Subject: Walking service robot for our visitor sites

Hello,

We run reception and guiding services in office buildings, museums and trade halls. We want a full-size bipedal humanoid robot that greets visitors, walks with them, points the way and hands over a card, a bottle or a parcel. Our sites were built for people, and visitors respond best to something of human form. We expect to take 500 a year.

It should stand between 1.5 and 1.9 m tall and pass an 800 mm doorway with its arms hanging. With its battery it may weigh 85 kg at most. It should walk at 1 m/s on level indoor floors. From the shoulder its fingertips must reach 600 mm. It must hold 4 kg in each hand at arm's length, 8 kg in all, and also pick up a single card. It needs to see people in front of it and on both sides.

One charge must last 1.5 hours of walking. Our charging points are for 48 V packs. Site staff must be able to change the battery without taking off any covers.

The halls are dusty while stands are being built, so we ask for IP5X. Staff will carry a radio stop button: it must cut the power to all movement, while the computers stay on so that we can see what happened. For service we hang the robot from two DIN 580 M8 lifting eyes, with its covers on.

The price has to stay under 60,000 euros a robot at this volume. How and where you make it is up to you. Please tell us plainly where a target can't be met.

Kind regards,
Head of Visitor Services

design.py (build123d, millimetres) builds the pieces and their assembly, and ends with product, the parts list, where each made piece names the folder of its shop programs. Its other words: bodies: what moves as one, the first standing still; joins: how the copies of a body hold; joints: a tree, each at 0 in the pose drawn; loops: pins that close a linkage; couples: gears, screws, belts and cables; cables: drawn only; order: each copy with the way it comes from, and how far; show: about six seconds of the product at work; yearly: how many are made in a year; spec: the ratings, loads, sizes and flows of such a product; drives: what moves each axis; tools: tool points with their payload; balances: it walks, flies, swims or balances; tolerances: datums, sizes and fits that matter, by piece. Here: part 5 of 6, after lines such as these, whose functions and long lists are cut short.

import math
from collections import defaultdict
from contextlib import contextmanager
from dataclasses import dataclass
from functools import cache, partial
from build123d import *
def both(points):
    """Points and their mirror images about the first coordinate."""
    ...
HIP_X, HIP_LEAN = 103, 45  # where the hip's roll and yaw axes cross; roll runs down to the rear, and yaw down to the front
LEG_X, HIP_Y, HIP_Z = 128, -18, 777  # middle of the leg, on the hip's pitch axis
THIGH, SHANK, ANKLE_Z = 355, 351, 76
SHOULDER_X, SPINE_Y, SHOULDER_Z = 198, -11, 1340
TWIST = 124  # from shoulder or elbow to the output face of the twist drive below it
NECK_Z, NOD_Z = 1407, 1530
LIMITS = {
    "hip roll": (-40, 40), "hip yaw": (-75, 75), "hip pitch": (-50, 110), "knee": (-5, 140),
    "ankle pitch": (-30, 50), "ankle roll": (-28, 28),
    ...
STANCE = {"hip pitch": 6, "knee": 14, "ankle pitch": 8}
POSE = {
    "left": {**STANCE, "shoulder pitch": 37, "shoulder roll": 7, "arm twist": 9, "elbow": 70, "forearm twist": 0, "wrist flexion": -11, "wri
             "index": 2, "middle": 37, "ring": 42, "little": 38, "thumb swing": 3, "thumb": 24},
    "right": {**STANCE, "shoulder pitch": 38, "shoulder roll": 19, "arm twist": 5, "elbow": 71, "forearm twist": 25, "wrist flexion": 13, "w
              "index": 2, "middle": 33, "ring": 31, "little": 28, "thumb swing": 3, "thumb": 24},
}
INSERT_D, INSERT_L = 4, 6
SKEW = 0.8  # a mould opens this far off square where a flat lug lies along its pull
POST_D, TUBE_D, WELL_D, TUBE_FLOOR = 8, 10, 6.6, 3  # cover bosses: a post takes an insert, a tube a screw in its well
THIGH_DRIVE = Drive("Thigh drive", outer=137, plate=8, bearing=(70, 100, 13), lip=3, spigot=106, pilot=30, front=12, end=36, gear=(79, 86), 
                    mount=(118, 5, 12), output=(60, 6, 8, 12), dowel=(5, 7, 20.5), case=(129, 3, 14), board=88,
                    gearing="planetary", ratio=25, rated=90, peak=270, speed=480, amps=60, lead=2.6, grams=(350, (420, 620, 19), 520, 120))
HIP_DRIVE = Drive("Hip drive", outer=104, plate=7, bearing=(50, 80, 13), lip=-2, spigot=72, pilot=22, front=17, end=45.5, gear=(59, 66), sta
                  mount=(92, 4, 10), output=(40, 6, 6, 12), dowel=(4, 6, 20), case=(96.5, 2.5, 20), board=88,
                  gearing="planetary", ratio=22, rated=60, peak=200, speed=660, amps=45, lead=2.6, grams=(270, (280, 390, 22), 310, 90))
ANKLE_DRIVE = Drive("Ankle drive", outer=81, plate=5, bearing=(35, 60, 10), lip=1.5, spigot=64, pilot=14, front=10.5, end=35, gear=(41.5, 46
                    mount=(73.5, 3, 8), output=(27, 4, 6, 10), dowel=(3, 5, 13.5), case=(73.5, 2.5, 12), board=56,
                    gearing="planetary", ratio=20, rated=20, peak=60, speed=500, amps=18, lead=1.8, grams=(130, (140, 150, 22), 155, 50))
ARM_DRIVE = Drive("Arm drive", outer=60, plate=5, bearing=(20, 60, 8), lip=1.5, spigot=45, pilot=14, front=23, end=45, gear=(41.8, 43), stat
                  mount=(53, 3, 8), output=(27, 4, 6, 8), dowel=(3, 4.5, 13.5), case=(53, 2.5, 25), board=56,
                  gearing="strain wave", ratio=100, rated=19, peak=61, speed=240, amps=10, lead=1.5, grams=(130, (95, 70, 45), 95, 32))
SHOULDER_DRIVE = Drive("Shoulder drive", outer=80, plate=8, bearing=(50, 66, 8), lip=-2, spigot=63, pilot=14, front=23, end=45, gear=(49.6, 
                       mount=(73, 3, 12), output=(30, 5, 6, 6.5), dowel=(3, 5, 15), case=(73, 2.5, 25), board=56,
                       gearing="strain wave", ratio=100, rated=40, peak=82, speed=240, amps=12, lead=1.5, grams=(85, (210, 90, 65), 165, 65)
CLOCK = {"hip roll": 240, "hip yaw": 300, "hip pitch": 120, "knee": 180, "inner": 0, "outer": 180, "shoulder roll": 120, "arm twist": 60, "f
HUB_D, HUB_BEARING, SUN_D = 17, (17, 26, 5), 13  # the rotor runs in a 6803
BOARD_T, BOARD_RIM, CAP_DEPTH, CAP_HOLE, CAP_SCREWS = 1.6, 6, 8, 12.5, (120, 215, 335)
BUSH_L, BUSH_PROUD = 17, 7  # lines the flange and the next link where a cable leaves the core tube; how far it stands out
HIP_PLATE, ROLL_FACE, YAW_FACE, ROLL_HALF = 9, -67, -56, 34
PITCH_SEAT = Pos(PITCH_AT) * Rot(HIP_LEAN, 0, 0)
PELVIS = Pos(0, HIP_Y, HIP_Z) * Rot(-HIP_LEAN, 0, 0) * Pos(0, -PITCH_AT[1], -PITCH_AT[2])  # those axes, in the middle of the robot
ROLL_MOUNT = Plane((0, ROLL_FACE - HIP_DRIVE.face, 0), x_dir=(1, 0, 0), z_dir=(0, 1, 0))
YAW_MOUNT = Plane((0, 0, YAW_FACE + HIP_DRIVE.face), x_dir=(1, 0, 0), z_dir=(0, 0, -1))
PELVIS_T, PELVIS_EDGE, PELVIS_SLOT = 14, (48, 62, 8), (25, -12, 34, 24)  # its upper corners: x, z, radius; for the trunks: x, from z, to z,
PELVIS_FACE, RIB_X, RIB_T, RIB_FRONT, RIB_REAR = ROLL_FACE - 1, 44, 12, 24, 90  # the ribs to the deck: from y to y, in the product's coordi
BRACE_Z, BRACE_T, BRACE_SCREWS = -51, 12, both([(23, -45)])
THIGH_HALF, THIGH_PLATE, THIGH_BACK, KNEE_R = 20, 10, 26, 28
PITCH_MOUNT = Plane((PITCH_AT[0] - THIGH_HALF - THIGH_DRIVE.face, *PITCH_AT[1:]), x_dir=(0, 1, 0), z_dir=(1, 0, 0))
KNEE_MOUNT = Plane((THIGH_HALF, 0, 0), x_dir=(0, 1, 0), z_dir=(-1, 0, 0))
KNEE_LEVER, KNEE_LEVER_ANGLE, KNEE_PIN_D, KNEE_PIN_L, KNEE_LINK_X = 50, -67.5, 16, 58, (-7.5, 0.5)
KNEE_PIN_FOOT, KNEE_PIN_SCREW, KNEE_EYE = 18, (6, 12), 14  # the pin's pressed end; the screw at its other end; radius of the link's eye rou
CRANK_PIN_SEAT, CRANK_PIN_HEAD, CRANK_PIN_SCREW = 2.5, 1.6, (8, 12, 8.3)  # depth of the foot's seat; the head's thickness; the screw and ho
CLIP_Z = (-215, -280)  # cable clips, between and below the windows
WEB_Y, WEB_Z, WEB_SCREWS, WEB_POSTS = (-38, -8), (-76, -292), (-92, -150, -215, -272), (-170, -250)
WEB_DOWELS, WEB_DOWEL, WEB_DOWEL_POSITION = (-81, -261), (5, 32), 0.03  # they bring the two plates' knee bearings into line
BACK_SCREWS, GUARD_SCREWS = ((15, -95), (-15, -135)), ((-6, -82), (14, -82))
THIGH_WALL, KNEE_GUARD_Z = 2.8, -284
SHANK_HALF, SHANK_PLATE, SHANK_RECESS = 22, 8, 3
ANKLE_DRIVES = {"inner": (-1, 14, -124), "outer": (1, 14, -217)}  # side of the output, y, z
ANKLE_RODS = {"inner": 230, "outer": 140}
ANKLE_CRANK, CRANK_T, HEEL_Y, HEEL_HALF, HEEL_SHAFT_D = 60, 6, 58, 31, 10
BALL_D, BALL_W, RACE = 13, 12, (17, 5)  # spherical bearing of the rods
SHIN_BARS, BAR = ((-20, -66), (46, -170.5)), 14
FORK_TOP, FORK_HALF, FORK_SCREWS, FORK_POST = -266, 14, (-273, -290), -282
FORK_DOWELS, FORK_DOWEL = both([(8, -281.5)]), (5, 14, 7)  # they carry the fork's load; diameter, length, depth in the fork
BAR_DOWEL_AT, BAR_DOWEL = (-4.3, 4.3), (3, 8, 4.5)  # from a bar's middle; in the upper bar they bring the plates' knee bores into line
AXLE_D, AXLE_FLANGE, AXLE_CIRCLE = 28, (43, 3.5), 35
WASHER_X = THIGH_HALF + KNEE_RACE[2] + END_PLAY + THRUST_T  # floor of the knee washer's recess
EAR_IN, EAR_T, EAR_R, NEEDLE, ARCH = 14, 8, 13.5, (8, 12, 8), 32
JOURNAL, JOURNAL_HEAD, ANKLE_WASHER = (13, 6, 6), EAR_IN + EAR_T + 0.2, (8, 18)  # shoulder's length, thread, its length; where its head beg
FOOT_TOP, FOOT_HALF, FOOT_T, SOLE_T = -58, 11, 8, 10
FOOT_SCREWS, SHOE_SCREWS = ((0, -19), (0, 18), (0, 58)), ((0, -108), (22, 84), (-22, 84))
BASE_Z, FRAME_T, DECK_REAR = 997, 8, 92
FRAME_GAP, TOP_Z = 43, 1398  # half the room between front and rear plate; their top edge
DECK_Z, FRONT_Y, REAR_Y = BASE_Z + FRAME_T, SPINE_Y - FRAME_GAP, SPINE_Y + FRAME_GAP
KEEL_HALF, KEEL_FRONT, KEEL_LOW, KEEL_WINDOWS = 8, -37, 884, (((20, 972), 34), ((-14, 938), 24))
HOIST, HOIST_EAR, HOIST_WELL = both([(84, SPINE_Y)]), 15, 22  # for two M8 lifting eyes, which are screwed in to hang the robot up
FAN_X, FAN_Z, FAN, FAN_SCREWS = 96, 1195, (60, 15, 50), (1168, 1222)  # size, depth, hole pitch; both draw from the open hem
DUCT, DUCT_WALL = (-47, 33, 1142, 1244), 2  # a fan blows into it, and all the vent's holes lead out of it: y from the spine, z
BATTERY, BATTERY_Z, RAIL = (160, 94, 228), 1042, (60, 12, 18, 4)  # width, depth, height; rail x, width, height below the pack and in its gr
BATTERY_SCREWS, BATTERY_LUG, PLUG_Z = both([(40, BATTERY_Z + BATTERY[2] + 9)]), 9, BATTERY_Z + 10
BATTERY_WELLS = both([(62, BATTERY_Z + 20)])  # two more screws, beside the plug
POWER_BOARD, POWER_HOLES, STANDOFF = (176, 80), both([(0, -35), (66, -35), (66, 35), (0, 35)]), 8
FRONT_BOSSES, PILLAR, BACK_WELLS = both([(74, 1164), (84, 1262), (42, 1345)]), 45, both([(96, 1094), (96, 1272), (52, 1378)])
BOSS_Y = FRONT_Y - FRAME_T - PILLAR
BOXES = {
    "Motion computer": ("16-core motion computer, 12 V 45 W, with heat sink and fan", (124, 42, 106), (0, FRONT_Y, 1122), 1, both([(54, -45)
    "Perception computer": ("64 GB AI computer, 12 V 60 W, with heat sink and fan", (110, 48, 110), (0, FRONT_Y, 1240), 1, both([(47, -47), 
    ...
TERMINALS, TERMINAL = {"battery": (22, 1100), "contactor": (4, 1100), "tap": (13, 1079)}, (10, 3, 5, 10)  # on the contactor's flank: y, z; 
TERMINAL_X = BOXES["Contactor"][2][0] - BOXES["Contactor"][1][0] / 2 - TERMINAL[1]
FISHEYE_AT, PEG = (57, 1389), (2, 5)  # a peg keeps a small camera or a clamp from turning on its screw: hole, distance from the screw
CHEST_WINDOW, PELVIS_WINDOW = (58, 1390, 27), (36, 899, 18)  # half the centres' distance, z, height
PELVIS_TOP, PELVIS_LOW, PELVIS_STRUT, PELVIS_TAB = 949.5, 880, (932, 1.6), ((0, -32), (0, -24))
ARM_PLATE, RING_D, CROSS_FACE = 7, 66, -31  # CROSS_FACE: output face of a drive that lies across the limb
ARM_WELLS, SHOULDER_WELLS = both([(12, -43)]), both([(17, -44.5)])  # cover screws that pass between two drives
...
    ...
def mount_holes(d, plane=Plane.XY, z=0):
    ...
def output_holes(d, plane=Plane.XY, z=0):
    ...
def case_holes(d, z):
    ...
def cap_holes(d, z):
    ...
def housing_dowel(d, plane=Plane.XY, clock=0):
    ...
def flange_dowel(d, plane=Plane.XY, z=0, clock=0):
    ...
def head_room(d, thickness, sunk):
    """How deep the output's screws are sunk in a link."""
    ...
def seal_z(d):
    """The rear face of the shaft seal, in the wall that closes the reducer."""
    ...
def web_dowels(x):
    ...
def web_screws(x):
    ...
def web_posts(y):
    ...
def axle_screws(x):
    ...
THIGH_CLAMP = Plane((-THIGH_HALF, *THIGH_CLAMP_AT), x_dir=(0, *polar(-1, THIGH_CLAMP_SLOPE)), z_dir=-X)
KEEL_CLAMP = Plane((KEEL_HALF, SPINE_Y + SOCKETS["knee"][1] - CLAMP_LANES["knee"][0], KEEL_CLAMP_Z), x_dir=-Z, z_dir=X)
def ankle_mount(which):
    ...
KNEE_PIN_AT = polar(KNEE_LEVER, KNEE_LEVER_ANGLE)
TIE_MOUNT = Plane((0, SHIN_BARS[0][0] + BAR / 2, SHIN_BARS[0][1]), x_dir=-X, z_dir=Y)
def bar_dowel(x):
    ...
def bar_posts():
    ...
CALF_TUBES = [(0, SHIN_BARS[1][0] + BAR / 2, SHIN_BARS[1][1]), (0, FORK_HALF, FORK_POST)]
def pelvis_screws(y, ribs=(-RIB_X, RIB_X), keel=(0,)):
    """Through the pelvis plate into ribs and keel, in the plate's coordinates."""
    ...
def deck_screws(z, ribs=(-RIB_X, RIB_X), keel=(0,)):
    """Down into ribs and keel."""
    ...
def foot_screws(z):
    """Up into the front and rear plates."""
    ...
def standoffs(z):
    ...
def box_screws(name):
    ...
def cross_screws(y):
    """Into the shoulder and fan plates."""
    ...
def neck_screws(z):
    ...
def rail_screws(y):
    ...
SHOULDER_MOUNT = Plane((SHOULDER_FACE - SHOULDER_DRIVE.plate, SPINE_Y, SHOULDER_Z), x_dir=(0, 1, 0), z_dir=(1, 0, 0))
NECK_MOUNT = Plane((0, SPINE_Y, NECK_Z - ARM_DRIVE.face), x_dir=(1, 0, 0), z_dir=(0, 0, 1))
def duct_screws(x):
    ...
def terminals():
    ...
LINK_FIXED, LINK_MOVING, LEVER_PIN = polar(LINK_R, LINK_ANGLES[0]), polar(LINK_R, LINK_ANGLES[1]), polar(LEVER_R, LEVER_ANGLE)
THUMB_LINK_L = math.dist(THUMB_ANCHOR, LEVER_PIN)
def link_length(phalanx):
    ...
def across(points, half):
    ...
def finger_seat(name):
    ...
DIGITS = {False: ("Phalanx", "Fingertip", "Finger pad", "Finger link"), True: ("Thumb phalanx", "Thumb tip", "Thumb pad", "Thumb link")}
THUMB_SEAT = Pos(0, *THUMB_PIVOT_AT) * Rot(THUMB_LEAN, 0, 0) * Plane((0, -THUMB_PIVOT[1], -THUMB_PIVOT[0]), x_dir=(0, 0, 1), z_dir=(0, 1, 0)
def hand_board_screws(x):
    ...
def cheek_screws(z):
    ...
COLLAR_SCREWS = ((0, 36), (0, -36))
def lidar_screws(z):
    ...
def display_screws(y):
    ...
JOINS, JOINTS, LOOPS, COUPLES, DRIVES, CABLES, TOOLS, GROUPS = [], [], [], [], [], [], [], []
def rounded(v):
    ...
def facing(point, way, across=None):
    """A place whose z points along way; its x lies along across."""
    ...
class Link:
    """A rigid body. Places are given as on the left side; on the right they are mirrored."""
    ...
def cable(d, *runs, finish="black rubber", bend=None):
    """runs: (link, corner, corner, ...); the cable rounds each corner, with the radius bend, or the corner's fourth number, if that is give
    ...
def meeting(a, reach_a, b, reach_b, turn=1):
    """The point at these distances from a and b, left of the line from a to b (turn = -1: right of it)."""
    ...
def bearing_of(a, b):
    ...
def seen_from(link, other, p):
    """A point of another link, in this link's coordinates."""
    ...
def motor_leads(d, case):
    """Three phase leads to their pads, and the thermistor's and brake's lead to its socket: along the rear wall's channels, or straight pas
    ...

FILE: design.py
def add_drive(d, fixed, moving, plane, *moves, clock=0, axis=None, turns_with=None, lever=1, grip=None):
    """Builds a drive on the bench and fits it. plane: its mounting face, on the fixed link; clock turns its plugs; grip: for the leads that run through it."""
    name, up, (dowel, sunk, _) = moving.joint_name, plane.z_dir, d.dowel
    case, out = fixed.within(plane.location * Rot(0, 0, clock)), moving.within(moving.seat.inverse() * plane.location)
    inside = case.within(side="")  # a drive is the same on both sides
    rotor = case.hinge(name.removeprefix(fixed.side).strip() + " rotor", name.removeprefix(fixed.side).strip() + " rotor", (0, 0, 0), Z)
    short, bearing, journal = rotor.joint_name.removeprefix(fixed.side).strip(), d.ring.format("bearing"), Pos(0, 0, d.wall - HUB_BEARING[2])
    with fixed.aside(short.replace("rotor", "drive"), *moves):
        front = case.put(d.name + " front housing")
        case.pins(dowel, round(dowel + sunk - d.back * d.bolted), housing_dowel(d, top_plane(dowel)), -Z, front)
        if not d.bolted:
            case.put(d.ring.format("shim"), Pos(0, 0, d.lip), -Z * (d.end + 5))
        place, way = (Location(), Z * 15) if d.bolted else (Pos(0, 0, d.back), -Z * (d.end + 5))
        case.step([case.add(bearing + " outer ring", place), out.add(bearing + " inner ring", place)], way)
        flange = out.put(d.ring.format("flange"), Location(), Z * 20)
        if grip:
            out.put("Long core bush", Pos(0, 0, d.face + BUSH_PROUD), Z * 20, glue=flange)
        gears = [case.add(d.name + " reducer ring"), out.add(d.name + " reducer output"), rotor.add(d.name + " reducer input")]
        case.step(gears, -Z * d.end)
        out.pins(dowel, 2 * math.ceil((d.face - d.back + dowel + 2.4) / 2), flange_dowel(d, z=d.face + dowel), -Z, flange, "glue")
        case.put("Shaft seal", Pos(0, 0, seal_z(d)), -Z * 15, press=gears[0])
        with rotor.aside(short, -Z * d.end):
            hub = rotor.put(d.name + " rotor hub", glue=gears[2])
            magnets = rotor.put(d.name + " rotor", Location(), Z * 30, glue=hub)
            rotor.put("Core seal", journal * Pos(0, 0, -1.5), -Z * 5, press=hub)
        with case.aside(short.replace("rotor", "motor housing"), -Z * d.end):
            housing = case.put(d.name + " motor housing")
            small = [case.add("Rotor bearing outer ring", journal), rotor.add("Rotor bearing inner ring", journal)]
            case.step(small, Z * d.end)
            if not d.nested:
                brake = [case.add("Brake body", Pos(0, 0, d.wall)), rotor.add("Brake hub", Pos(0, 0, d.wall))]
                case.step(brake, Z * 30)
                JOINS.extend([[brake[0], housing, "glue"], [brake[1], hub, "press"]])
            stator = case.put(d.name + " stator", Location(), Z * 40, glue=housing)
        inside.screws(d.case[1], d.case[2], case_holes(d, 0), -Z, d.case[1] + 0.2)
        rotor.put("Rotor encoder ring", Pos(0, 0, d.seat), -Z * 8, glue=hub)
        tube = out.put("Core tube", Pos(0, 0, d.seat + 1.5), -Z * 60, glue=gears[1])
        out.put("Output encoder ring", Pos(0, 0, d.seat), -Z * 5, glue=tube)
        board = case.put(d.cap + " driver board", Pos(0, 0, d.seat) * Rot(0, 180, 0), -Z * 5)
        if grip:
            moving.grip = fixed.within(plane.location)
            moving.grip.put(grip, Pos(0, 0, d.seat), -Z * 5, glue=board)
        case.put(d.cap + " drive cap", Pos(0, 0, d.seat), -Z * 6)
        inside.screws(2.5, 10, cap_holes(d, d.seat - CAP_DEPTH), Z, 2.7)
    JOINS.extend([[gears[1], flange, "press"], [small[0], housing, "glue"], [small[1], hub, "press"]])
    fixed.screws(*d.mount[1:], mount_holes(d, plane, d.plate), -up, d.mount[1] + 0.2)
    sense = 1 if fixed.axis(up).dot(Vector(next(j["axis"] for j in JOINTS if j["name"] == name))) > 0 else -1
    COUPLES.append({"follows": rotor.joint_name, "drive": name, "ratio": sense * d.ratio * (1 if d.nested else -1), "between": [gears[2], gears[1]], "unit": True})
    DRIVES.append({"joint": f"{fixed.side} {axis}".strip() if axis else name, "by": [stator, magnets], "rated": round(d.rated * lever), "peak": round(d.peak * lever), "speed": d.speed,
                   "brake": not d.nested, **({"with": f"{fixed.side} {turns_with}"} if turns_with else {})})
    moving.drive, moving.case, moving.out = d, case, out
    motor_leads(d, inside)


def bolt_to_output(link, thickness, sunk=False):
    """Screws through a link and the flange into the reducer; they and the dowel carry the torque, the pressed pilot only centres."""
    d = link.drive
    sink = head_room(d, thickness, sunk)
    length = 5 * math.ceil((thickness - sink + d.face - d.back + 1.05 * d.output[1]) / 5)
    link.out.screws(d.output[1], length, output_holes(d, z=d.face + thickness), -Z, sink)


def add_hip(torso):
    here = torso.within(PELVIS * Pos(HIP_X, 0, 0))
    hip = here.hinge("hip roll", "hip", (0, 0, 0), -Y)
    add_drive(HIP_DRIVE, here, hip, ROLL_MOUNT, -Y * 25, clock=CLOCK["hip roll"])
    hip.put("Hip roll bracket", Location(), Y * 10)
    bolt_to_output(hip, HIP_PLATE)
    yoke = hip.hinge("hip yaw", "hip yoke", (0, 0, 0), Z)
    add_drive(HIP_DRIVE, hip, yoke, YAW_MOUNT, Z * 100, clock=CLOCK["hip yaw"])
    yoke.put("Sided hip yaw bracket", Location(), -Z * 10)
    bolt_to_output(yoke, HIP_PLATE)
    return yoke


def add_knee_bearing(thigh, plate, s):
    at = [(s * THIGH_HALF, 0, -THIGH)]
    thigh.each("Knee bearing", at, -X * s, 14, press=plate)
    thigh.each("Knee race", at, -X * s, 5, glue=plate)


def add_trunk_clamp(link, plane):
    for piece in ("Trunk saddle", "Trunk cap"):
        link.put(piece, plane.location, plane.z_dir * 10)
    link.screws(4, 30, [plane.offset(sum(CLAMP[2:])).origin], -plane.z_dir, 4.2)


def add_thigh(yoke):
    thigh = yoke.hinge("hip pitch", "thigh", PITCH_SEAT, -X)
    shank = thigh.hinge("knee", "shank", (0, 0, -THIGH), X)
    add_drive(THIGH_DRIVE, yoke, thigh, PITCH_MOUNT, -X * 15, -Z * 160, clock=CLOCK["hip pitch"])
    with thigh.aside("inner thigh plate", X * 30):
        add_knee_bearing(thigh, thigh.put("Sided inner thigh plate"), -1)
    bolt_to_output(thigh, THIGH_PLATE, sunk=True)
    with thigh.aside("thigh web", X * 30):
        thigh.pins(*WEB_DOWEL, web_dowels(WEB_DOWEL[1] / 2), -X, thigh.put("Thigh web"))
    bend = POSE[thigh.side]["knee"]
    crank = thigh.hinge("knee crank", "knee crank", (0, 0, 0), X, bend)
    link = crank.hinge("knee link", "knee link", (0, *KNEE_PIN_AT), X, -bend)
    with thigh.aside("outer thigh plate", X * 40):
        plate = thigh.put("Sided outer thigh plate")
        add_knee_bearing(thigh, plate, 1)
        thigh.each("Cable clip", [(THIGH_HALF - THIGH_PLATE, 1, z) for z in CLIP_Z], X, 10, glue=plate)
        add_drive(THIGH_DRIVE, thigh, crank, KNEE_MOUNT, X * 20, clock=CLOCK["knee"], axis="knee")
        with crank.aside("knee crank", -X * 12):  # the pin is pressed in on an anvil
            arm = crank.out.put("Knee crank", Location() if thigh.side == "left" else Rot(0, 0, -45))
            with link.aside("knee link", -X * 12):
                bar = link.put("Knee link", Pos(sum(KNEE_LINK_X) / 2, 0, 0))
                for bush, z in (("Crank bush", 0), ("Knee bush", -THIGH)):
                    link.each(bush, [(KNEE_LINK_X[0], 0, z)], X, 10, press=bar)
            crank.each("Crank pin", [(KNEE_LINK_X[0] - 0.2, *KNEE_PIN_AT)], X, 22, press=arm)
            crank.screws(*CRANK_PIN_SCREW[:2], [(KNEE_LINK_X[0] - 0.2 - CRANK_PIN_HEAD, *KNEE_PIN_AT)], X, CRANK_PIN_SCREW[2])
        bolt_to_output(crank, THIGH_PLATE, sunk=True)
    thigh.screws(5, 35, web_screws(THIGH_HALF), -X, 5)
    link.close(shank, (sum(KNEE_LINK_X) / 2, 0, -THIGH), X)
    return thigh, shank


def add_foot(shank):
    cross = shank.hinge("ankle pitch", "ankle cross", (0, 0, -SHANK), -X)
    foot = cross.hinge("ankle roll", "foot", (0, 0, 0), -Y)
    ear = EAR_IN + EAR_T
    with foot.aside("foot", -Z * 45):
        bracket = foot.put("Foot bracket")
        for s in (1, -1):
            foot.each("Needle bearing", [Y * s * ear], -Y * s, 16, press=bracket)
            foot.put("Ankle thrust washer", facing(Y * s * EAR_IN, -Y * s), -Y * s * 3, Z * 25, glue=bracket)
        cross.put("Ankle cross", Location(), Z * 25)
        cross.put("Ankle journal", facing(-Y * JOURNAL_HEAD, -Y), -Y * 28)
        cross.put("Ankle journal", facing(Y * JOURNAL_HEAD, Y), Y * 20, Z * 25)
        plate = foot.put("Foot plate", Location(), -Z * 10)
        foot.screws(5, 12, on(top_plane(FOOT_TOP - FOOT_T), FOOT_SCREWS), Z, 5.2)
        with foot.aside("shoe", Z * 80):
            foot.inserts(foot.put("Shoe"), on(top_plane(FOOT_TOP), SHOE_SCREWS), Z)
        foot.screws(3, 8, on(top_plane(FOOT_TOP - FOOT_T), SHOE_SCREWS), Z, 5)
        foot.put("Sole", Location(), -Z * 10, glue=plate)
        foot.put("Heel shaft", facing((0, HEEL_Y, 0), X), X * 50, press=bracket)
    for s in (1, -1):
        cross.each("Ankle journal", [X * s * JOURNAL_HEAD], -X * s, 28)
    return foot


def add_ankle_rod(shank, foot, crank, which):
    s, length = ANKLE_DRIVES[which][0], ANKLE_RODS[which]
    top, heel = Vector(s * (CRANK_X + CRANK_T + BALL_W / 2), ANKLE_CRANK, 0), Vector(s * (HEEL_HALF + BALL_W / 2), HEEL_Y, 0)
    rod = crank.joint(f"{which} ankle rod", f"{which} ankle rod", rod_place(top, seen_from(crank, foot, heel)), "ball", Z)
    with rod.aside(f"{which} ankle rod", X * s * 15):
        bar = rod.put(f"{which.capitalize()} ankle rod")
        for z, link, at in ((0, crank, top), (-length, foot, heel)):
            pair = [rod.add("Rod race", facing((0, 0, z), X)), link.add("Rod ball", facing(at, X))]
            rod.step(pair, X * 14)
            JOINS.append([pair[0], bar, "press"])
    crank.screws(5, 18, [top + X * s * BALL_W / 2], -X * s)
    foot.screws(5, 20, [heel + X * s * BALL_W / 2], -X * s)
    rod.close(foot, (0, 0, -length), Z, type="ball")


def rod_place(top, low):
    """The place of a rod that hangs from top to low, its flat side across x."""
    up = (top - low).normalized()
    return Plane(top, x_dir=X - up * up.X, z_dir=up).location


CRANK_X = SHANK_HALF + SHANK_RECESS + ANKLE_DRIVE.face

def add_shank(shank):
    face, plates = SHANK_HALF + SHANK_PLATE, {}
    heel = polar(HEEL_Y, -POSE[shank.side]["ankle pitch"], (0, -SHANK))
    with shank.aside("shank", -Z * 90):
        for which, (s, y, z) in ANKLE_DRIVES.items():
            reach = math.sqrt(ANKLE_RODS[which] ** 2 - (CRANK_X + CRANK_T - HEEL_HALF) ** 2)
            crank = shank.hinge(f"{which} ankle crank", f"{which} ankle crank", (0, y, z), X, bearing_of((y, z), meeting((y, z), ANKLE_CRANK, heel, reach)))
            with shank.aside(f"{which} shank plate", *([X * 70] if s > 0 else [])):
                plates[which] = shank.put(f"Sided {which} shank plate")
                shank.each("Knee thrust washer", [(s * WASHER_X, 0, 0)], X * s, 5, glue=plates[which])
                add_drive(ANKLE_DRIVE, shank, crank, ankle_mount(which), -X * s * 20, clock=CLOCK[which], axis="ankle pitch" if s < 0 else "ankle roll", turns_with="ankle roll" if s < 0 else "ankle pitch",
                          lever=2 * (HEEL_Y if s < 0 else HEEL_HALF + BALL_W / 2) / ANKLE_CRANK)
                crank.out.put("Ankle crank", Location() if shank.side == "left" else Rot(0, 0, 180), Z * 10)
                bolt_to_output(crank, CRANK_T, sunk=True)
            if s < 0:
                with shank.aside("shin bar", X * 50):
                    bar = shank.put("Shin bar", Pos(0, *SHIN_BARS[0]))
                    for t in (1, -1):
                        shank.pins(*BAR_DOWEL[:2], [bar_dowel(t * (SHANK_HALF + BAR_DOWEL[1] - BAR_DOWEL[2]))], -X * t, bar)
                    shank.put("Tie mount", TIE_MOUNT.location, Y * 10)
                    shank.screws(3, 8, [TIE_MOUNT.offset(2).origin], -Y)
                shank.put("Shin bar", Pos(0, *SHIN_BARS[1]), X * 50)
                with shank.aside("ankle fork", X * 50):
                    fork = shank.put("Ankle fork", Pos(0, 0, -SHANK))
                    for t in (1, -1):
                        shank.each("Needle bearing", [(t * SHANK_HALF, 0, -SHANK)], -X * t, 17, press=fork)
                        shank.put("Ankle thrust washer", facing((t * EAR_IN, 0, -SHANK), -X * t), -X * t * 3, -Z * 25, glue=fork)
                        shank.pins(*FORK_DOWEL[:2], on(side_plane(t * (SHANK_HALF + FORK_DOWEL[1] - FORK_DOWEL[2])), FORK_DOWELS), -X * t, fork)
            shank.screws(4, 12, on(side_plane(s * face), [*SHIN_BARS, *[(0, v) for v in FORK_SCREWS]]), -X * s, 4.2)
        add_foot(shank)
    for s in (1, -1):
        shank.put("Knee axle", Plane((s * face, 0, 0), x_dir=Y * s, z_dir=X * s).location, X * s * 22)
        shank.screws(3, 10, axle_screws(s * (face + AXLE_FLANGE[1])), -X * s)
    shank.each("Knee pin", [(face - KNEE_PIN_L, *KNEE_PIN_AT)], -X, 2 * face + 12, press=plates["outer"])
    shank.screws(*KNEE_PIN_SCREW, [(-face, *KNEE_PIN_AT)], X)


def cover_leg(thigh, shank):
    add_trunk_clamp(thigh, THIGH_CLAMP)
    thigh.put("Knee guard", Pos(0, 0, -THIGH), -Y * 40)
    thigh.screws(3, 8, [(0, WEB_Y[0] - 3, KNEE_GUARD_Z)], Y)
    with thigh.aside("thigh front cover", -Y * 150):
        thigh.inserts(thigh.put("Sided thigh front cover"), web_posts(WEB_Y[0]), -Y)
    thigh.screws(3, 35, web_posts(WEB_Y[1]), -Y)
    with shank.aside("shin cover", -Y * 100):
        shank.inserts(shank.put("Shin cover"), [*bar_posts(), (0, -FORK_HALF, FORK_POST)], -Y)
    shank.screws(3, 20, [Vector(p) + Y * BAR for p in bar_posts()], -Y)
    shank.put("Sided calf cover", Location(), Y * 80)
    for at, length in zip(CALF_TUBES, (10, 35)):
        shank.screws(3, length, [Vector(at) + Y * TUBE_FLOOR], -Y)
    for which in ANKLE_DRIVES:
        add_ankle_rod(shank, shank.kin("foot"), shank.kin(f"{which} ankle crank"), which)
    thigh.put("Sided thigh back cover", Location(), Y * 130)
    thigh.screws(3, 8, [(x, THIGH_BACK + TUBE_FLOOR, z) for x, z in BACK_SCREWS], -Y)
    thigh.put("Sided thigh guard", Location(), -X * 22)
    thigh.screws(3, 10, on(side_plane(-THIGH_HALF - TUBE_FLOOR), GUARD_SCREWS), X, well=60)


def add_boxes(torso, names):
    for name in names:
        way = BOXES[name][3]
        torso.put(name, Location(), Y * way * 10)
        torso.screws(3, 10, box_screws(name), Y * way, 3.2)


def add_frame(torso, sides):
    """The frame is filled on the bench and gets its deck there; then it is set on the pelvis plate."""
    half_turn = {"left": Pos(0, SPINE_Y, 0), "right": Pos(0, SPINE_Y, 0) * Rot(0, 0, 180)}
    with torso.aside("frame", Z * 140):
        torso.put("Front plate")
        add_boxes(torso, ["Speaker", "Microphone array", "Chest camera"])
        torso.each("Fisheye camera", on(front_plane(FRONT_Y - FRAME_T), both([FISHEYE_AT])), Y, 10)
        torso.screws(3, 14, on(front_plane(FRONT_Y), both([FISHEYE_AT])), -Y)
        add_boxes(torso, ["Motion computer", "Perception computer"])
        shoulders = {}
        for side, t in sides.items():
            shoulders[side] = t.hinge("shoulder pitch", "shoulder yoke", (SHOULDER_X, SPINE_Y, SHOULDER_Z), -X)
            with t.aside("shoulder plate", Y * 20):
                t.put("Shoulder plate", half_turn[side])
                add_drive(SHOULDER_DRIVE, t, shoulders[side], SHOULDER_MOUNT, -X * 20, grip="Lead grip")
            with t.aside("fan", Y * 20):
                t.put("Fan plate", half_turn[side])
                t.put("Fan", half_turn[side], -X * 20)
                t.screws(3, 22, duct_screws(FAN_X - FAN[1])[::2], X)
                t.put("Sided fan duct", Location(), X * 20)
                t.screws(3, 8, duct_screws(FAN_X + FRAME_T + DUCT_WALL)[1::2], -X)
        torso.screws(4, 16, cross_screws(FRONT_Y - FRAME_T), Y)
        with torso.aside("rear plate", Y * 60):
            torso.put("Rear plate")
            torso.step([torso.add("Battery rail", Pos(s * RAIL[0], 0, 0)) for s in (1, -1)], Y * 20)
            torso.screws(4, 16, rail_screws(REAR_Y), Y)
            add_boxes(torso, ["Contactor", "Brake chopper", "Converter", "Router", "Inertial unit", "Battery socket"])
        torso.screws(4, 16, cross_screws(REAR_Y + FRAME_T), -Y)
        neck = torso.hinge("neck yaw", "neck", (0, SPINE_Y, NECK_Z), Z)
        with torso.aside("neck plate", Z * 80):
            plate = torso.put("Neck plate")
            for point in on(top_plane(TOP_Z), HOIST):
                torso.put("Hoist socket", Pos(point), -Z * 30, press=plate)
            add_drive(ARM_DRIVE, torso, neck, NECK_MOUNT, -Z * 20, clock=CLOCK["neck yaw"], grip="Neck lead grip")
        torso.screws(4, 12, neck_screws(TOP_Z + FRAME_T), -Z, 4.2)
        add_deck(torso, sides)
        torso.screws(4, 12, foot_screws(BASE_Z), Z, 4.2)
        torso.step([torso.add("Pelvis rib", Pos(s * RIB_X, 0, 0)) for s in (1, -1)], -Z * 10)
        torso.screws(5, 12, deck_screws(DECK_Z, keel=[]), -Z, 5.2)
        torso.screws(TERMINAL[2], 8, terminals(), X)
    torso.within(PELVIS).screws(5, 18, pelvis_screws(PELVIS_FACE), -Y, 5.2)
    torso.put("Pelvis camera", Location(), -Y * 30)
    torso.screws(3, 10, [(0, KEEL_FRONT - 3, PELVIS_WINDOW[1] + 18)], Y)
    return shoulders, neck


def add_deck(torso, sides):
    """Its leads are screwed to the board here, and the legs' trunks are plugged in and clamped."""
    with torso.aside("deck", -Z * 50):
        torso.put("Deck plate")
        torso.put("Keel", Location(), -Z * 10)
        torso.screws(5, 12, deck_screws(DECK_Z, []), -Z, 5.2)
        torso.each("Spacer", standoffs(DECK_Z), -Z, 10)
        torso.put("Power board", Pos(0, SPINE_Y, DECK_Z + STANDOFF), Z * 20)
        torso.screws(3, 16, standoffs(DECK_Z + STANDOFF + BOARD_T), -Z)
        for t in sides.values():
            add_trunk_clamp(t, KEEL_CLAMP)


def cover_torso(torso):
    with torso.aside("pelvis cover", -Y * 60):
        cover = torso.put("Pelvis cover")
        torso.put("Pelvis window", Location(), -Y * 10, glue=cover)
    torso.screws(3, 10, [(x, y, KEEL_LOW - 3 - (PELVIS_TAB[1][1] - y + 2) * math.tan(math.radians(2 * SKEW))) for x, y in PELVIS_TAB], Z)  # on the tab's drafted face
    with torso.aside("torso front", -Y * 150):
        cover = torso.put("Torso front")
        torso.inserts(cover, on(front_plane(BOSS_Y), FRONT_BOSSES), -Y)
        for piece in ("Chest window", "Middle belly inset", "Left belly inset", "Right belly inset"):
            torso.put(piece, Location(), Y * 25, glue=cover)
        torso.each("Pillar", on(front_plane(BOSS_Y + PILLAR), FRONT_BOSSES), -Y, 10)
    torso.screws(3, 14, on(front_plane(FRONT_Y), FRONT_BOSSES), -Y)
    torso.put("Torso back", Location(), Y * 150)
    torso.screws(3, 10, on(front_plane(REAR_Y + FRAME_T + TUBE_FLOOR), BACK_WELLS), -Y)
    torso.put("Battery", Location(), Y * 100)
    torso.screws(5, 16, on(front_plane(REAR_Y + FRAME_T + BATTERY_LUG), BATTERY_SCREWS), -Y)
    torso.screws(5, 16, on(front_plane(REAR_Y + FRAME_T + BATTERY_LUG), BATTERY_WELLS), -Y, well=BATTERY[1])


QUARTER = Rot(0, 0, -90)  # turns the arm bracket's y to the elbow's x


def add_arm(yoke):
    yoke.put("Shoulder bracket", Location() if yoke.side == "left" else Rot(0, 180, 0), X * 10)
    bolt_to_output(yoke, YOKE_T, sunk=True)
    shoulder = yoke.hinge("shoulder roll", "shoulder", (0, 0, 0), -Y)
    add_drive(SHOULDER_DRIVE, yoke, shoulder, ROLL_ARM_MOUNT, -Y * 20, clock=CLOCK["shoulder roll"], grip="Lead grip")
    upper = shoulder.hinge("arm twist", "upper arm", (0, 0, -TWIST), Z)
    with shoulder.aside("shoulder", Y * 9, -Z * 40):
        shoulder.put("Upper arm bracket", ABOUT)
        add_drive(ARM_DRIVE, shoulder, upper, TWIST_MOUNT, Z * 15, -Y * 70, clock=CLOCK["arm twist"], grip="Lead grip")
    bolt_to_output(shoulder, BACKBONE[1], sunk=True)
    upper.put("Elbow bracket", Location() if yoke.side == "left" else Rot(0, 0, 180), -Z * 10)
    bolt_to_output(upper, ARM_PLATE)
    elbow = upper.hinge("elbow", "elbow", (0, 0, ELBOW_Z), -X)
    add_drive(ARM_DRIVE, upper, elbow, ELBOW_MOUNT, X * 20, grip="Lead grip")
    forearm = elbow.hinge("forearm twist", "forearm", (0, 0, -TWIST), Z)
    with elbow.aside("elbow", -X * 9, -Z * 40):
        elbow.put("Arm bracket", QUARTER)
        add_drive(ARM_DRIVE, elbow, forearm, TWIST_MOUNT.rotated((0, 0, 90)), Z * 15, X * 60, clock=CLOCK["forearm twist"] + 180, grip="Wrist lead grip")
    bolt_to_output(elbow, ARM_PLATE, sunk=True)
    forearm.put("Forearm bracket", Location() if yoke.side == "left" else Rot(0, 0, 180), -Z * 10)
    bolt_to_output(forearm, FOREARM_FLANGE)
    return shoulder, upper, elbow, forearm


def add_wrist_drive(forearm, hand, s, axis, other):
    which, reach = "front" if s < 0 else "rear", WRIST_HALF + WRIST_BALL[1] / 2
    top, eye = Vector(WRIST_LEVER, s * reach, WRIST_LUG_Z), Vector(WRIST_LEVER, s * reach, 0)
    low = seen_from(forearm, hand, eye)
    up = (top - low).normalized()
    across = (Y + forearm.handed((forearm.frame.inverse() * hand.frame * Pos(Y)).position - (forearm.frame.inverse() * hand.frame).position)).cross(up)
    case = forearm.joint(f"{which} wrist drive", f"{which} wrist drive", Plane(top, x_dir=across, z_dir=up).location, "ball", Z)
    rod = case.joint(f"{which} wrist rod", f"{which} wrist rod", Pos(0, 0, -(top - low).length), "slide", -Z)
    parts = [case.add("Wrist drive case"), rod.add("Wrist drive rod"), forearm.add("Wrist drive ball", facing(top, Y)), hand.add("Wrist drive ball", facing(eye, Y))]
    forearm.step(parts, Y * s * 25)
    forearm.screws(3, 16, [top + Y * s * WRIST_BALL[1] / 2], -Y * s)
    hand.screws(3, 16, [eye + Y * s * WRIST_BALL[1] / 2], -Y * s)
    rod.close(hand, (0, 0, 0), Z, type="ball")
    DRIVES.append({"joint": f"{hand.side} {axis}", "by": parts[:2], "rated": 5, "peak": 10, "speed": 90, "with": f"{hand.side} {other}"})


def add_wrist(forearm):
    cross = forearm.hinge("wrist flexion", "wrist cross", (0, 0, WRIST_Z), Y)
    hand = cross.hinge("wrist tilt", "hand", (0, 0, 0), -X)
    turn = Location() if hand.side == "left" else Rot(0, 0, 180)
    with forearm.aside("wrist", X * 3, -Z * 30):
        yoke = hand.put("Wrist yoke", turn)
        hand.pins(*YOKE_DOWEL, on(side_plane(PALM_X), YOKE_DOWELS), X, yoke)
        block = cross.put("Wrist cross", Location(), Z * 15)
        cross.pins(*WRIST_PIN, [-X * WRIST_EAR[1]], X, block)
        cross.pins(*WRIST_PIN, [X * WRIST_EAR[1]], -X, block)
        hand.put("Wrist shaft", facing((WRIST_LEVER, 0, 0), Y), Y * 25, press=yoke)
        forearm.put("Wrist fork", turn, Z * 20)
        for s in (1, -1):
            cross.pins(*WRIST_PIN, [Y * s * WRIST_EAR[1]], -Y * s, block)
        add_hand(hand)
    forearm.screws(3, 14, on(side_plane(FOREARM_LEG[0]), WRIST_SCREWS), X)
    add_wrist_drive(forearm, hand, -1, "wrist flexion", "wrist tilt")
    add_wrist_drive(forearm, hand, 1, "wrist tilt", "wrist flexion")


def clamp_covers(link, first, second, points, way, grip, length, pillars=False, guard=None):
    """Two half shells, drawn together over a bracket by screws along way; points lie on the bracket's far side, where pillars may stand. A guard is bonded to the first."""
    posts = [Vector(p) + way * PILLAR * pillars for p in points]
    with link.aside(first.removeprefix("Sided "), way * 85):
        cover = link.put(first)
        link.each("Short insert M3" if guard else "Insert M3", posts, way, INSERT_L + 2, press=cover)
        if pillars:
            link.each("Pillar", points, way, 10)
        if guard:
            link.put(guard, Location(), -way * 70, glue=cover)
    link.put(second, Location(), -way * 90)
    link.screws(3, length, [Vector(p) - way * (grip + TUBE_FLOOR) for p in points], way)


def cover_arm(shoulder, upper, elbow, forearm):
    clamp_covers(forearm, "Sided forearm inner cover", "Sided forearm outer cover", [(FOREARM_LEG[0], 0, z) for z in FOREARM_WELLS], -X, 6, 14)
    clamp_covers(elbow, "Sided elbow outer cover", "Sided elbow inner cover", on(side_plane(CROSS_FACE), ARM_WELLS), X, ARM_PLATE, 16, True, "Sided elbow guard")
    upper.put("Sided biceps guard", Location(), -Y * 3, X * 3, glue=f"Elbow bracket-{1 + (upper.side == 'right')}")
    clamp_covers(upper, "Sided upper arm inner cover", "Sided upper arm outer cover", on(side_plane(ELBOW_LEG[0]), UPPER_WELLS), -X, 10, 18)
    clamp_covers(shoulder, "Sided shoulder front cover", "Sided shoulder back cover", on(front_plane(-CROSS_FACE), SHOULDER_WELLS), -Y, BACKBONE[1], 20, True)


def turned_by(point, degrees, centre=(0, 0)):
    """A point (x, z) of a finger, curled about a centre."""
    return polar(math.hypot(*point), bearing_of((0, 0), point) - degrees, centre)


def link_place(link, y):
    return Plane((0, y, 0), x_dir=-Z if link.side == "left" else Z, z_dir=Y).location


def add_finger(base, name, *moves, tie=None):
    """One finger with its actuator, in its base; base is measured from the knuckle. tie: the thumb's base link."""
    (phalanx, fingertip, finger_pad, finger_link), length = DIGITS[bool(tie)], THUMB_PHALANX if tie else PHALANX
    curl, half, flip = POSE[base.side][name], BASE_W / 2, Location() if base.side == "left" else Rot(0, 0, 180)
    spot = lambda p: (p[0], 0, p[1])
    finger = base.hinge(name, name, (0, 0, 0), Y)
    lever = turned_by(LEVER_PIN, curl)
    case = base.hinge(f"{name} actuator", f"{name} actuator", spot(SERVO_PIN), Y, -90 - bearing_of(SERVO_PIN, lever))
    rod = case.joint(f"{name} rod", f"{name} rod", Pos(0, 0, -math.dist(SERVO_PIN, lever)), "slide", -Z)
    rod.close(finger, (0, 0, 0), Y)
    with base.aside(name, *moves):
        bone = finger.put(phalanx, flip)
        middle = turned_by((0, -length), curl)
        pin = meeting(middle, LINK_R, LINK_FIXED, link_length(length), -1)
        bend = bearing_of((0, 0), LINK_MOVING) - bearing_of(middle, pin)
        tip = finger.hinge(f"{name} tip", f"{name} tip", (0, 0, -length), Y, (bend - curl + 180) % 360 - 180)
        link = base.hinge(f"{name} link", f"{name} link", spot(LINK_FIXED), Y, -90 - bearing_of(LINK_FIXED, pin))
        link.close(tip, (0, 0, -link_length(length)), Y)
        with finger.aside(f"{name} tip", -Z * 50):
            end = tip.put(fingertip, flip)
            tip.put(finger_pad, flip, -X * 5, glue=end)
            link.put(finger_link, link_place(link, -LINK_T / 2), Z * 10)
            tip.pins(FINGER_PIN, TONGUE_W, across([LINK_MOVING], TONGUE_W / 2), -Y, end, "glue")
        finger.pins(FINGER_PIN, 14, across([(0, -length)], 7), -Y, bone, "glue")
        pair = [case.add("Finger actuator case", flip), rod.add("Finger actuator rod")]
        case.step(pair, X * 15)
        finger.pins(FINGER_PIN, 20 if tie else 14, across([LEVER_PIN], THUMB_LINK_Y + LINK_T + 0.1 if tie else 7), -Y, bone, "glue")
        frame = base.put("Finger base", flip, Z * 3, -X * 20)
        base.pins(FINGER_PIN, 18, across([(0, 0), SERVO_PIN, LINK_FIXED], 9), -Y, frame)
        if tie:
            tie.put("Thumb base link", link_place(tie, THUMB_LINK_Y), Y * 5)
            tie.close(finger, (0, 0, -THUMB_LINK_L), Y)
    DRIVES.append({"joint": finger.joint_name, "by": pair, "rated": 0.5, "peak": 0.8, "speed": 90})


def add_thumb(swing, shaft):
    """The root hangs on the hub, and a link from the hub to the knuckle's lever bends it as the thumb curls."""
    straight, flip, spot = swing.within(THUMB_SEAT), Location() if swing.side == "left" else Rot(0, 0, 180), lambda p: (p[0], 0, p[1])
    lever = turned_by(LEVER_PIN, POSE[swing.side]["thumb"])
    pin = meeting(THUMB_PIVOT, math.dist(THUMB_PIVOT, lever), THUMB_ANCHOR, THUMB_LINK_L)
    root = straight.hinge("thumb base", "thumb root", spot(THUMB_PIVOT), Y, bearing_of(THUMB_PIVOT, lever) - bearing_of(THUMB_PIVOT, pin)).within(Pos(-Vector(spot(THUMB_PIVOT))))
    tie = straight.hinge("thumb base link", "thumb base link", spot(THUMB_ANCHOR), Y, -90 - bearing_of(THUMB_ANCHOR, pin))
    with swing.aside("thumb root", Z * 13):
        root.put("Thumb root", flip)
        add_finger(root, "thumb", -Z * 90, tie=tie)
        root.screws(2.5, 5, [(BASE_FLOOR[0] - 2, 0, z) for z in BASE_SCREWS], X)
        hub = swing.put("Thumb hub", Location(), Y * 20, glue=shaft)
        straight.pins(FINGER_PIN, 18, across([THUMB_PIVOT], 9), -Y, hub)
        straight.pins(FINGER_PIN, 18, across([THUMB_ANCHOR], 12), -Y, hub)
    swing.each("Set screw", [(0, 6, sum(THUMB_HUB) / 2)], -Y, 5)


def add_hand(hand):
    plate = hand.put("Sided palm plate", Location(), -X * 10)
    hand.each("Palm bush", [(PALM_X, *LEAD_WINDOW)], X, 6, glue=plate)
    hand.screws(3, 10, on(side_plane(PALM_X), YOKE_SCREWS), X)
    for name in FINGERS:
        base = hand.within(finger_seat(name))
        add_finger(base, name, X * 30)
        base.screws(2.5, 6, [(BASE_FLOOR[0] - PALM_T, 0, z) for z in BASE_SCREWS], X)
    swing = hand.hinge("thumb swing", "thumb hub", (*THUMB_AXIS, 0), -Z)
    with hand.aside("hand back", X * 40):
        back = hand.put("Hand back", Location() if hand.side == "left" else Rot(0, 0, 180))
        hand.inserts(back, on(side_plane(PALM_X + PALM_T), HAND_POSTS), X)
    hand.screws(3, 8, on(side_plane(PALM_X), HAND_POSTS[1:]), X)
    with hand.aside("palm", -X * 50):
        hand.put("Sided palm")
        hand.put("Hand board", facing(HAND_BOARD_AT, X, Z), X * 30)
        hand.each("Tapping screw", hand_board_screws(HAND_BOARD_AT[0] + BOARD_T), -X, 10)
    hand.screws(3, 12, on(side_plane(PALM_X - TUBE_FLOOR), HAND_POSTS[:1]), X)
    hand.put("Knuckle block", Location() if hand.side == "left" else Rot(0, 0, 180), -X * 45)
    hand.screws(3, 6, on(side_plane(PALM_X - TUBE_FLOOR), KNUCKLE_SCREWS), X)
    with hand.aside("thumb unit", -X * 45):
        servo = [hand.add("Sided thumb servo case"), swing.add("Thumb servo shaft")]
        hand.step(servo)
        add_thumb(swing, servo[1])
    hand.screws(2.5, 6, on(side_plane(PALM_X - SWING_SERVO[2]), SWING_SCREWS), X)
    DRIVES.append({"joint": swing.joint_name, "by": servo, "rated": 0.5, "peak": 1, "speed": 90})
    TOOLS.append({"on": plate, "at": rounded(hand.point((-20, 0, -75))), "payload_kg": 4})


def add_head(neck):
    nod = neck.hinge("neck pitch", "head", (0, 0, NOD), X)
    head = nod.within(Pos(0, -SPINE_Y, -NOD_Z))
    with neck.aside("neck", Z * 30):
        neck.put("Neck base")
        neck.put("Collar", Location(), Z * 10)
        neck.screws(3, 10, on(top_plane(NECK_BASE + 3), COLLAR_SCREWS), -Z)
        neck.step([neck.add("Left neck cheek"), neck.add("Right neck cheek")], Z * 60)
        neck.screws(4, 12, cheek_screws(0), Z, 4.2)
    bolt_to_output(neck, NECK_BASE, sunk=True)
    add_drive(ARM_DRIVE, neck, nod, NOD_MOUNT, -X * 75)
    with head.aside("head carrier", X * 4, -Y * 60):
        head.put("Head carrier")
        head.put("Lidar", Location(), -Z * 10)
        head.screws(3, 10, lidar_screws(SHELF_Z + SHELF_T), -Z)
    bolt_to_output(nod, ARM_PLATE)
    with head.aside("display", Z * 120):
        head.put("Display holder")
        head.step([head.add("Display"), head.add("Face camera")], -Y * 10)
        head.screws(2.5, 6, [*display_screws(DISPLAY_AT[0] + 3), (0, DISPLAY_AT[0] + 3, EYE_Z)], -Y)
    head.screws(3, 8, on(top_plane(SHELF_Z + SHELF_T + HOLDER_FOOT), HOLDER_SCREWS), -Z)
    with head.aside("helmet", -Y * 36, Z * 200):  # it lifts off as one, after four screws under the chin
        shell_copy = head.put("Head shell")
        head.each("Short insert M3", on(top_plane(SHELF_Z + SHELF_T), HEAD_LUGS), Z, SHORT_INSERT + 2, press=shell_copy)
        back = head.put("Head back", Location(), Y * 20, glue=shell_copy)
        JOINS.append([head.put("Visor", Location(), Vector(0, *polar(150, 180 - VISOR_PULL)), glue=shell_copy), back, "glue"])
    head.screws(3, 10, on(top_plane(SHELF_Z), HEAD_LUGS), Z, well=62)


def socket(name):
    x, y = SOCKETS[name]
    height = 16 if name in ("hips", "knee", "chopper") else 10 if name in ("minus", "contactor", "tap") else 8
    return Vector(x, SPINE_Y + y, DECK_Z + STANDOFF + (-height if name in LEG_BRANCHES else BOARD_T + height))


def hand_socket(u, v, above=0):
    return Vector(HAND_BOARD_AT) + (BOARD_T + 4 + above, v, u)


def out_of(link, reach):
    """From a drive's plug, in its case's coordinates."""
    return link.case, link.drive.plug, link.drive.plug - Y * reach


def into(link, reach=0):
    return link.case, *[link.drive.plug - Y * reach] * bool(reach), link.drive.plug


def core(link):
    """A drive's board, at the end of its core tube."""
    return link.case, (0, 0, link.drive.seat)


def through_core(link, lead, reach):
    """One of several leads, from its place in the grip to reach beyond the output face."""
    u, v, _ = lead
    return (link.grip, (u, v, link.drive.seat)), (link, seen_from(link, link.grip, (u, v, link.drive.face + reach)))

def wire_leg(t):
    """Each cable goes from plug to plug outside the drives. Those of knee and ankles are clamped on keel and thigh, and hang between these in a loop for the hip's three axes."""
    hip, yoke, thigh, shank, knee, inner, outer = map(t.kin, ("hip", "hip yoke", "thigh", "shank", "knee crank", "inner ankle crank", "outer ankle crank"))
    down = lambda name, z: (t, socket(name), (socket(name).X, socket(name).Y, z))
    p = t.within(PELVIS)
    cable(LEG_TRUNK, down("hips", 944), (t, (11, -3, 924), (15, -32, 923)), into(hip, 43))
    cable(LEG_TRUNK, out_of(hip, 23), (t, (37, -8, 925)), (p, (29, -71, 15), (32, -29, 38), (24, 13, 38)), into(yoke, 27))
    cable(LEG_TRUNK, out_of(yoke, 40), (hip, (-56, 81, -20)), (yoke, (-44, 82, -79), (-55, 66, -100)), into(thigh, 14))
    lane = lambda name, along: THIGH_CLAMP.from_local_coords((along, CLAMP_LANES[name][0], CLAMP[2]))
    window = lane("knee", 28)
    cable(LEG_TRUNK, down("knee", 925), (p, (22, -60, 0), (20, -16, -32), (22, 14, -32), (49, 63, -34), (88, 92, -68)),
          (thigh, (-36, 108, -58), lane("knee", -54), (*window, 23), (66, window.Y, window.Z)), into(knee, 30))
    # The ankles' trunk crosses the knee on its axis; its splice lies below the tie, where nothing bends.
    window, (_, y, z) = lane("ankles", 34), TIE_MOUNT.from_local_coords((0, *TIE[1:]))
    splice, plug = (0, y, z - 5), seen_from(shank, inner.case, ANKLE_DRIVE.plug).X
    cable(SHANK_TRUNK, down("ankles", 915), (p, (20, -73, -7), (12, -34, -33), (13, 14, -34), (44, 66, -40), (80, 94, -74)),
          (thigh, (-44, 104, -70), lane("ankles", -48), window, (5.5, 1, window.Z), (5.5, 1, CLIP_Z[1] - 14), (4, 1, 30 - THIGH)),
          (shank, (4, 1, -10), (0, y, -36), (0, y, -77, 16), (plug, 14, -77, 16)), into(inner))
    cable(SHANK_TRUNK, (shank, splice, (0, y, -78), (0, -36, -102), (0, -34, -146), (-7, 3, -168), (-plug, 14, -175)), into(outer))


def wire_arm(t):
    yoke, shoulder, upper, elbow, forearm, hand = map(t.kin, ("shoulder yoke", "shoulder", "upper arm", "elbow", "forearm", "hand"))
    cable(ARM_TRUNK, (t, socket("arm"), socket("arm") + Z * 30, (72, -11, 1100), (72, -11, 1260)), into(yoke, 22))
    cable(ARM_TRUNK, core(yoke), (yoke, (-46, 0, 0), (-46, -16, 22)), into(shoulder, 14))
    cable(ARM_TRUNK, core(shoulder), (shoulder, (0, 52, 0), (27, 48, -14), (43, 34, -34), (38, 20, -56)), into(upper))
    cable(ARM_TRUNK, core(upper), (upper, (0, 0, -48), (36, 0, -84)), into(elbow))
    cable(ARM_TRUNK, core(elbow), (elbow, (-50, 0, 0), (-43, -26, -26), (-22, -37, -58)), into(forearm))
    palm, rear, front = GRIPS["Wrist lead grip"]
    cable(DATA, *through_core(forearm, palm, 16), (forearm, (-6, 10, -34), (-12, 29, -58), (-4, 17, -84), (-14, 20, -104)), (hand, (-14, 11, -4), (-14, 8, -26), hand_socket(*HAND_INLET)))
    for s, which, lead in ((-1, "front", front), (1, "rear", rear)):
        cable(WRIST_LEAD, *through_core(forearm, lead, 14), (forearm, (4, s * 14, -26)), (t.kin(f"{which} wrist drive"), (-PUSHER[0] / 2, 0, -18)))
    tail = ((3.9, 0, -4), (3.9, 0, 4.5))
    for name, (y, _, _) in FINGERS.items():
        cable(WIRE, (t.kin(f"{name} actuator"), *tail), (hand, (14, (y + 5 * LEAD_WINDOW[0]) / 6, -36), (6, *LEAD_WINDOW), (-12, *LEAD_WINDOW), hand_socket(*HAND_SOCKETS[name])))
    swing = hand_socket(*HAND_SOCKETS["thumb swing"])
    cable(WIRE, (hand, (swing.X, THUMB_AXIS[1] + SWING_SERVO[0], swing.Z), swing))
    cable(WIRE, (t.kin("thumb actuator"), tail[0], (3.9, 0, 9)), (hand, (-18, -46, -24), (-13, -24, -33), (-12, -6, -38), hand_socket(*HAND_SOCKETS["thumb"])))


def wire_torso(t):
    def lead(d, start, rise, *corners, end=(), **look):
        cable(d, (t, socket(start), (socket(start).X, socket(start).Y, rise), *corners), *end, **look)

    neck, nod = t.kin("neck"), t.kin("head")
    head = nod.within(Pos(0, -SPINE_Y, -NOD_Z))
    # The battery's plus goes to the contactor; its switched side and the fused tap ahead of it come down to the board.
    # The board's three terminals are tightened on the bench, while the deck lies open. Once the deck is in, the leads' other ends are reached
    # from the frame's open sides: ring lugs on the contactor's flank, and crimped contacts that clip into the ends of the battery's socket.
    pole, foot = BOXES["Battery socket"][1][0] / 2, BOXES["Contactor"][2][2] - BOXES["Contactor"][1][2] / 2
    stud = lambda name, z=None: (TERMINAL_X - 1, TERMINALS[name][0], z or TERMINALS[name][1] - TERMINAL[0] / 2)
    cable(SUPPLY, (t, (-pole, *stud("battery", PLUG_Z)[1:]), stud("battery", PLUG_Z), stud("battery")), finish="red rubber")
    lead(SUPPLY, "minus", PLUG_Z, (pole, socket("minus").Y, PLUG_Z))
    lead(SUPPLY, "contactor", 1046, (TERMINAL_X - 1, 0, 1046), stud("contactor"), finish="red rubber")
    lead(TAP, "tap", 1034, stud("tap", 1056), stud("tap"), finish="red rubber")
    lead(WIRE, "coil", 1030, (-62, -9, 1040), (-62, -9, 1052), (-62, 2, 1060), (-62, 2, foot))
    lead(FEED, "converter", 1110, (-72, 17, 1140), (-72, 17, 1165), (-50, 17, 1165))
    lead(LEG_TRUNK, "chopper", 1060, (80, 14, 1085), (80, 17, 1135), (50, 17, 1135))
    lead(DATA, "bus", 1069)
    lead(DATA, "stop", 1048, (66, -44, 1058), (66, -24, 1140), (64, 4, 1200), (66, 19, 1235), (48, 19, 1235))
    lead(ARM_TRUNK, "neck", 1042, (-20, -8, 1060), (-24, -8, 1120), (-30, -1, 1184), (-45, -1, 1290), (-46, 15, 1316), end=[into(neck, 26)])
    trunk, bundle = GRIPS["Neck lead grip"]
    cable(ARM_TRUNK, *through_core(neck, trunk, 33), (neck, (-40, 12, 37), (-38, 14, 70)), into(nod, 12))
    # 12 V, from the converter
    cable(FEED, (t, (-50, 8, 1187), (-64, 8, 1187), (-66, 0, 1156), (-82, -2, 1138), (-82, -34, 1130), (-62, -34, 1130)))
    cable(FEED, (t, (-50, 9, 1196), (-67, 9, 1196), (-67, -32, 1215), (-55, -32, 1215)))
    cable(DATA, (t, (-50, 25, 1194), (-66, 25, 1194), (-66, 25, 1240), (-48, 25, 1240)))
    for s in (1, -1):
        for z, colour in ((1181, "red"), (1178, "black")):
            cable(WIRE, (t, (s * 50, 16.5, z), (s * (FAN_X - FAN[1]), 16.5, z)), finish=colour + " rubber")
    # network, inertial unit, speaker, cameras and microphones
    for way in ([(0, -30, 1175), (0, -30, 1185)], [(20, -6, 1262), (20, 6, 1262)], [(42, -12, 1100), (42, 8, 1100)],
                [(-62, -40, 1085), (-84, -40, 1085), (-84, -40, 1050), (-84, -76, 1044), (-40, -76, 1040)],
                [(62, -34, 1085), (88, -34, 1085), (88, -40, 1050), (84, -76, 1040), (70, -76, 985), (30, -49, 950), (30, -49, PELVIS_WINDOW[1] + 12.5)],
                [(-8, -36, 1295), (-8, -36, 1330), (-8, -72, 1335), (-8, -72, 1359)], [(8, -36, 1295), (8, -36, 1330), (8, -84.5, 1330), (8, -84.5, 1376.5)]):
        cable(DATA, (t, *way))
    for s in (1, -1):
        cable(WIRE, (t, (s * 14, -44, 1295), (s * 14, -44, 1322), (s * 14, -72, 1326), (s * FISHEYE_AT[0], -72, 1330), (s * FISHEYE_AT[0], -72, 1380)))
    # the head's bundle: 12 V, network and USB
    back = LIDAR_Y + LIDAR[0] / 2
    cable(DATA, (t, (0, SPINE_Y + bundle[1], 1295), (0, SPINE_Y + bundle[1], 1330)), (neck, (0, bundle[1], 30), (16, 22, 38), (16, 22, 68), (4, -10, 80), (0, -34, 72)), (head, (0, -47, 1508), (0, back, 1510)))
    for x, end in ((8, [(8, -110, DISPLAY_AT[1]), (8, DISPLAY_AT[0], DISPLAY_AT[1])]), (-8, [(-5, -110, 1600), (-5, DISPLAY_AT[0] + 3, EYE_Z - 4)])):
        cable(WIRE, (head, (x, back, 1515), (x, -50, 1518), (x, -50, 1560), *end))


# The torso hangs so high that the soles of the bent legs lie on the floor.
drop = THIGH * math.cos(math.radians(STANCE["hip pitch"])) + SHANK * math.cos(math.radians(STANCE["ankle pitch"]))
torso = Link("torso", Pos(0, 0, ANKLE_Z + drop - HIP_Z))
sides = {side: torso.within(side=side) for side in ("left", "right")}
pelvis = torso.within(PELVIS)
pelvis.put("Pelvis plate")
pelvis.put("Pelvis brace", Location(), Y * 10)
pelvis.screws(5, 18, on(front_plane(PELVIS_FACE - PELVIS_T), BRACE_SCREWS), Y, 5.2)
yokes = [add_hip(t) for t in sides.values()]
shoulders, neck = add_frame(torso, sides)
for yoke in yokes:
    thigh, shank = add_thigh(yoke)
    add_shank(shank)
    cover_leg(thigh, shank)
for yoke in shoulders.values():
    links = add_arm(yoke)
    add_wrist(links[-1])
    cover_arm(*links)
cover_torso(torso)
add_head(neck)
wire_torso(torso)
for t in sides.values():
    wire_leg(t)
    wire_arm(t)


def pose(seconds, neck=(0, 0), **limbs):
    """A step of the show. Angles are from standing, and what is not named goes back to the stance."""
    move = {"neck yaw": neck[0], "neck pitch": neck[1]}
    for side, drawn in POSE.items():
        move |= {f"{side} {name}": limbs.get(side, {}).get(name, drawn.get(name, 0)) - drawn.get(name, 0) for name in LEG_AXES + ARM_AXES + PINCH_AXES * (side == "left")}
    return {"move": move, "seconds": seconds}


def arm(*angles):
    return dict(zip(ARM_AXES, angles))


def leg(*angles):
    return dict(zip(LEG_AXES, angles))


def pinch(*angles):
    return dict(zip(PINCH_AXES, angles))


LEG_AXES, ARM_AXES, PINCH_AXES = list(LIMITS)[:6], list(LIMITS)[6:13], ["index", "thumb swing", "thumb"]
SHOW = [
    pose(1, (0, 5), left=arm(-15, 18, 0, 25, 0, 0, 0) | leg(8, 4, 48, 78, 15, -4), right=arm(30, 16, 0, 45, 0, 0, 0)),
    pose(0.6, left=arm(5, 18, 0, 30, 0, 0, 0), right=arm(5, 18, 0, 30, 0, 0, 0)),
    pose(0.8, (0, 5), left=arm(30, 16, 0, 45, 0, 0, 0), right=arm(-15, 18, 0, 25, 0, 0, 0) | leg(8, 4, 48, 78, 15, -4)),
    pose(1.2, (-10, -8), left=arm(5, 18, 0, 30, 0, 0, 0), right=arm(75, 25, 25, 95, 60, -15, 15)),
    pose(0.8, (-30, 0), left=arm(5, 18, 0, 30, 0, 0, 0), right=arm(65, 40, -10, 30, 30, -15, -15)),
    pose(1.2, (20, 15), left=arm(45, 14, 5, 45, -20, -20, 10) | pinch(15, 72, 10), right=arm(10, 18, 0, 40, 0, 0, 0)),
    pose(0.8, (15, 0), left=arm(60, 14, 15, 60, 50, 15, -10) | pinch(43, 72, 38), right=arm(10, 18, 0, 40, 0, 0, 0)),
    pose(1),
]


def dowelled(x):
    """Both of the web's dowels are round, so the drawings hold their holes to a close position."""
    return {"features": [{"at": list(p), "d": WEB_DOWEL[0], "position": WEB_DOWEL_POSITION} for p in web_dowels(x)]}


TOLERANCES = {"Thigh web": dowelled(0)} | {f"{side} {plate} thigh plate": dowelled(hand * way * (THIGH_HALF - THIGH_PLATE / 2))
                                           for side, hand in (("Left", 1), ("Right", -1)) for plate, way in (("outer", 1), ("inner", -1))}
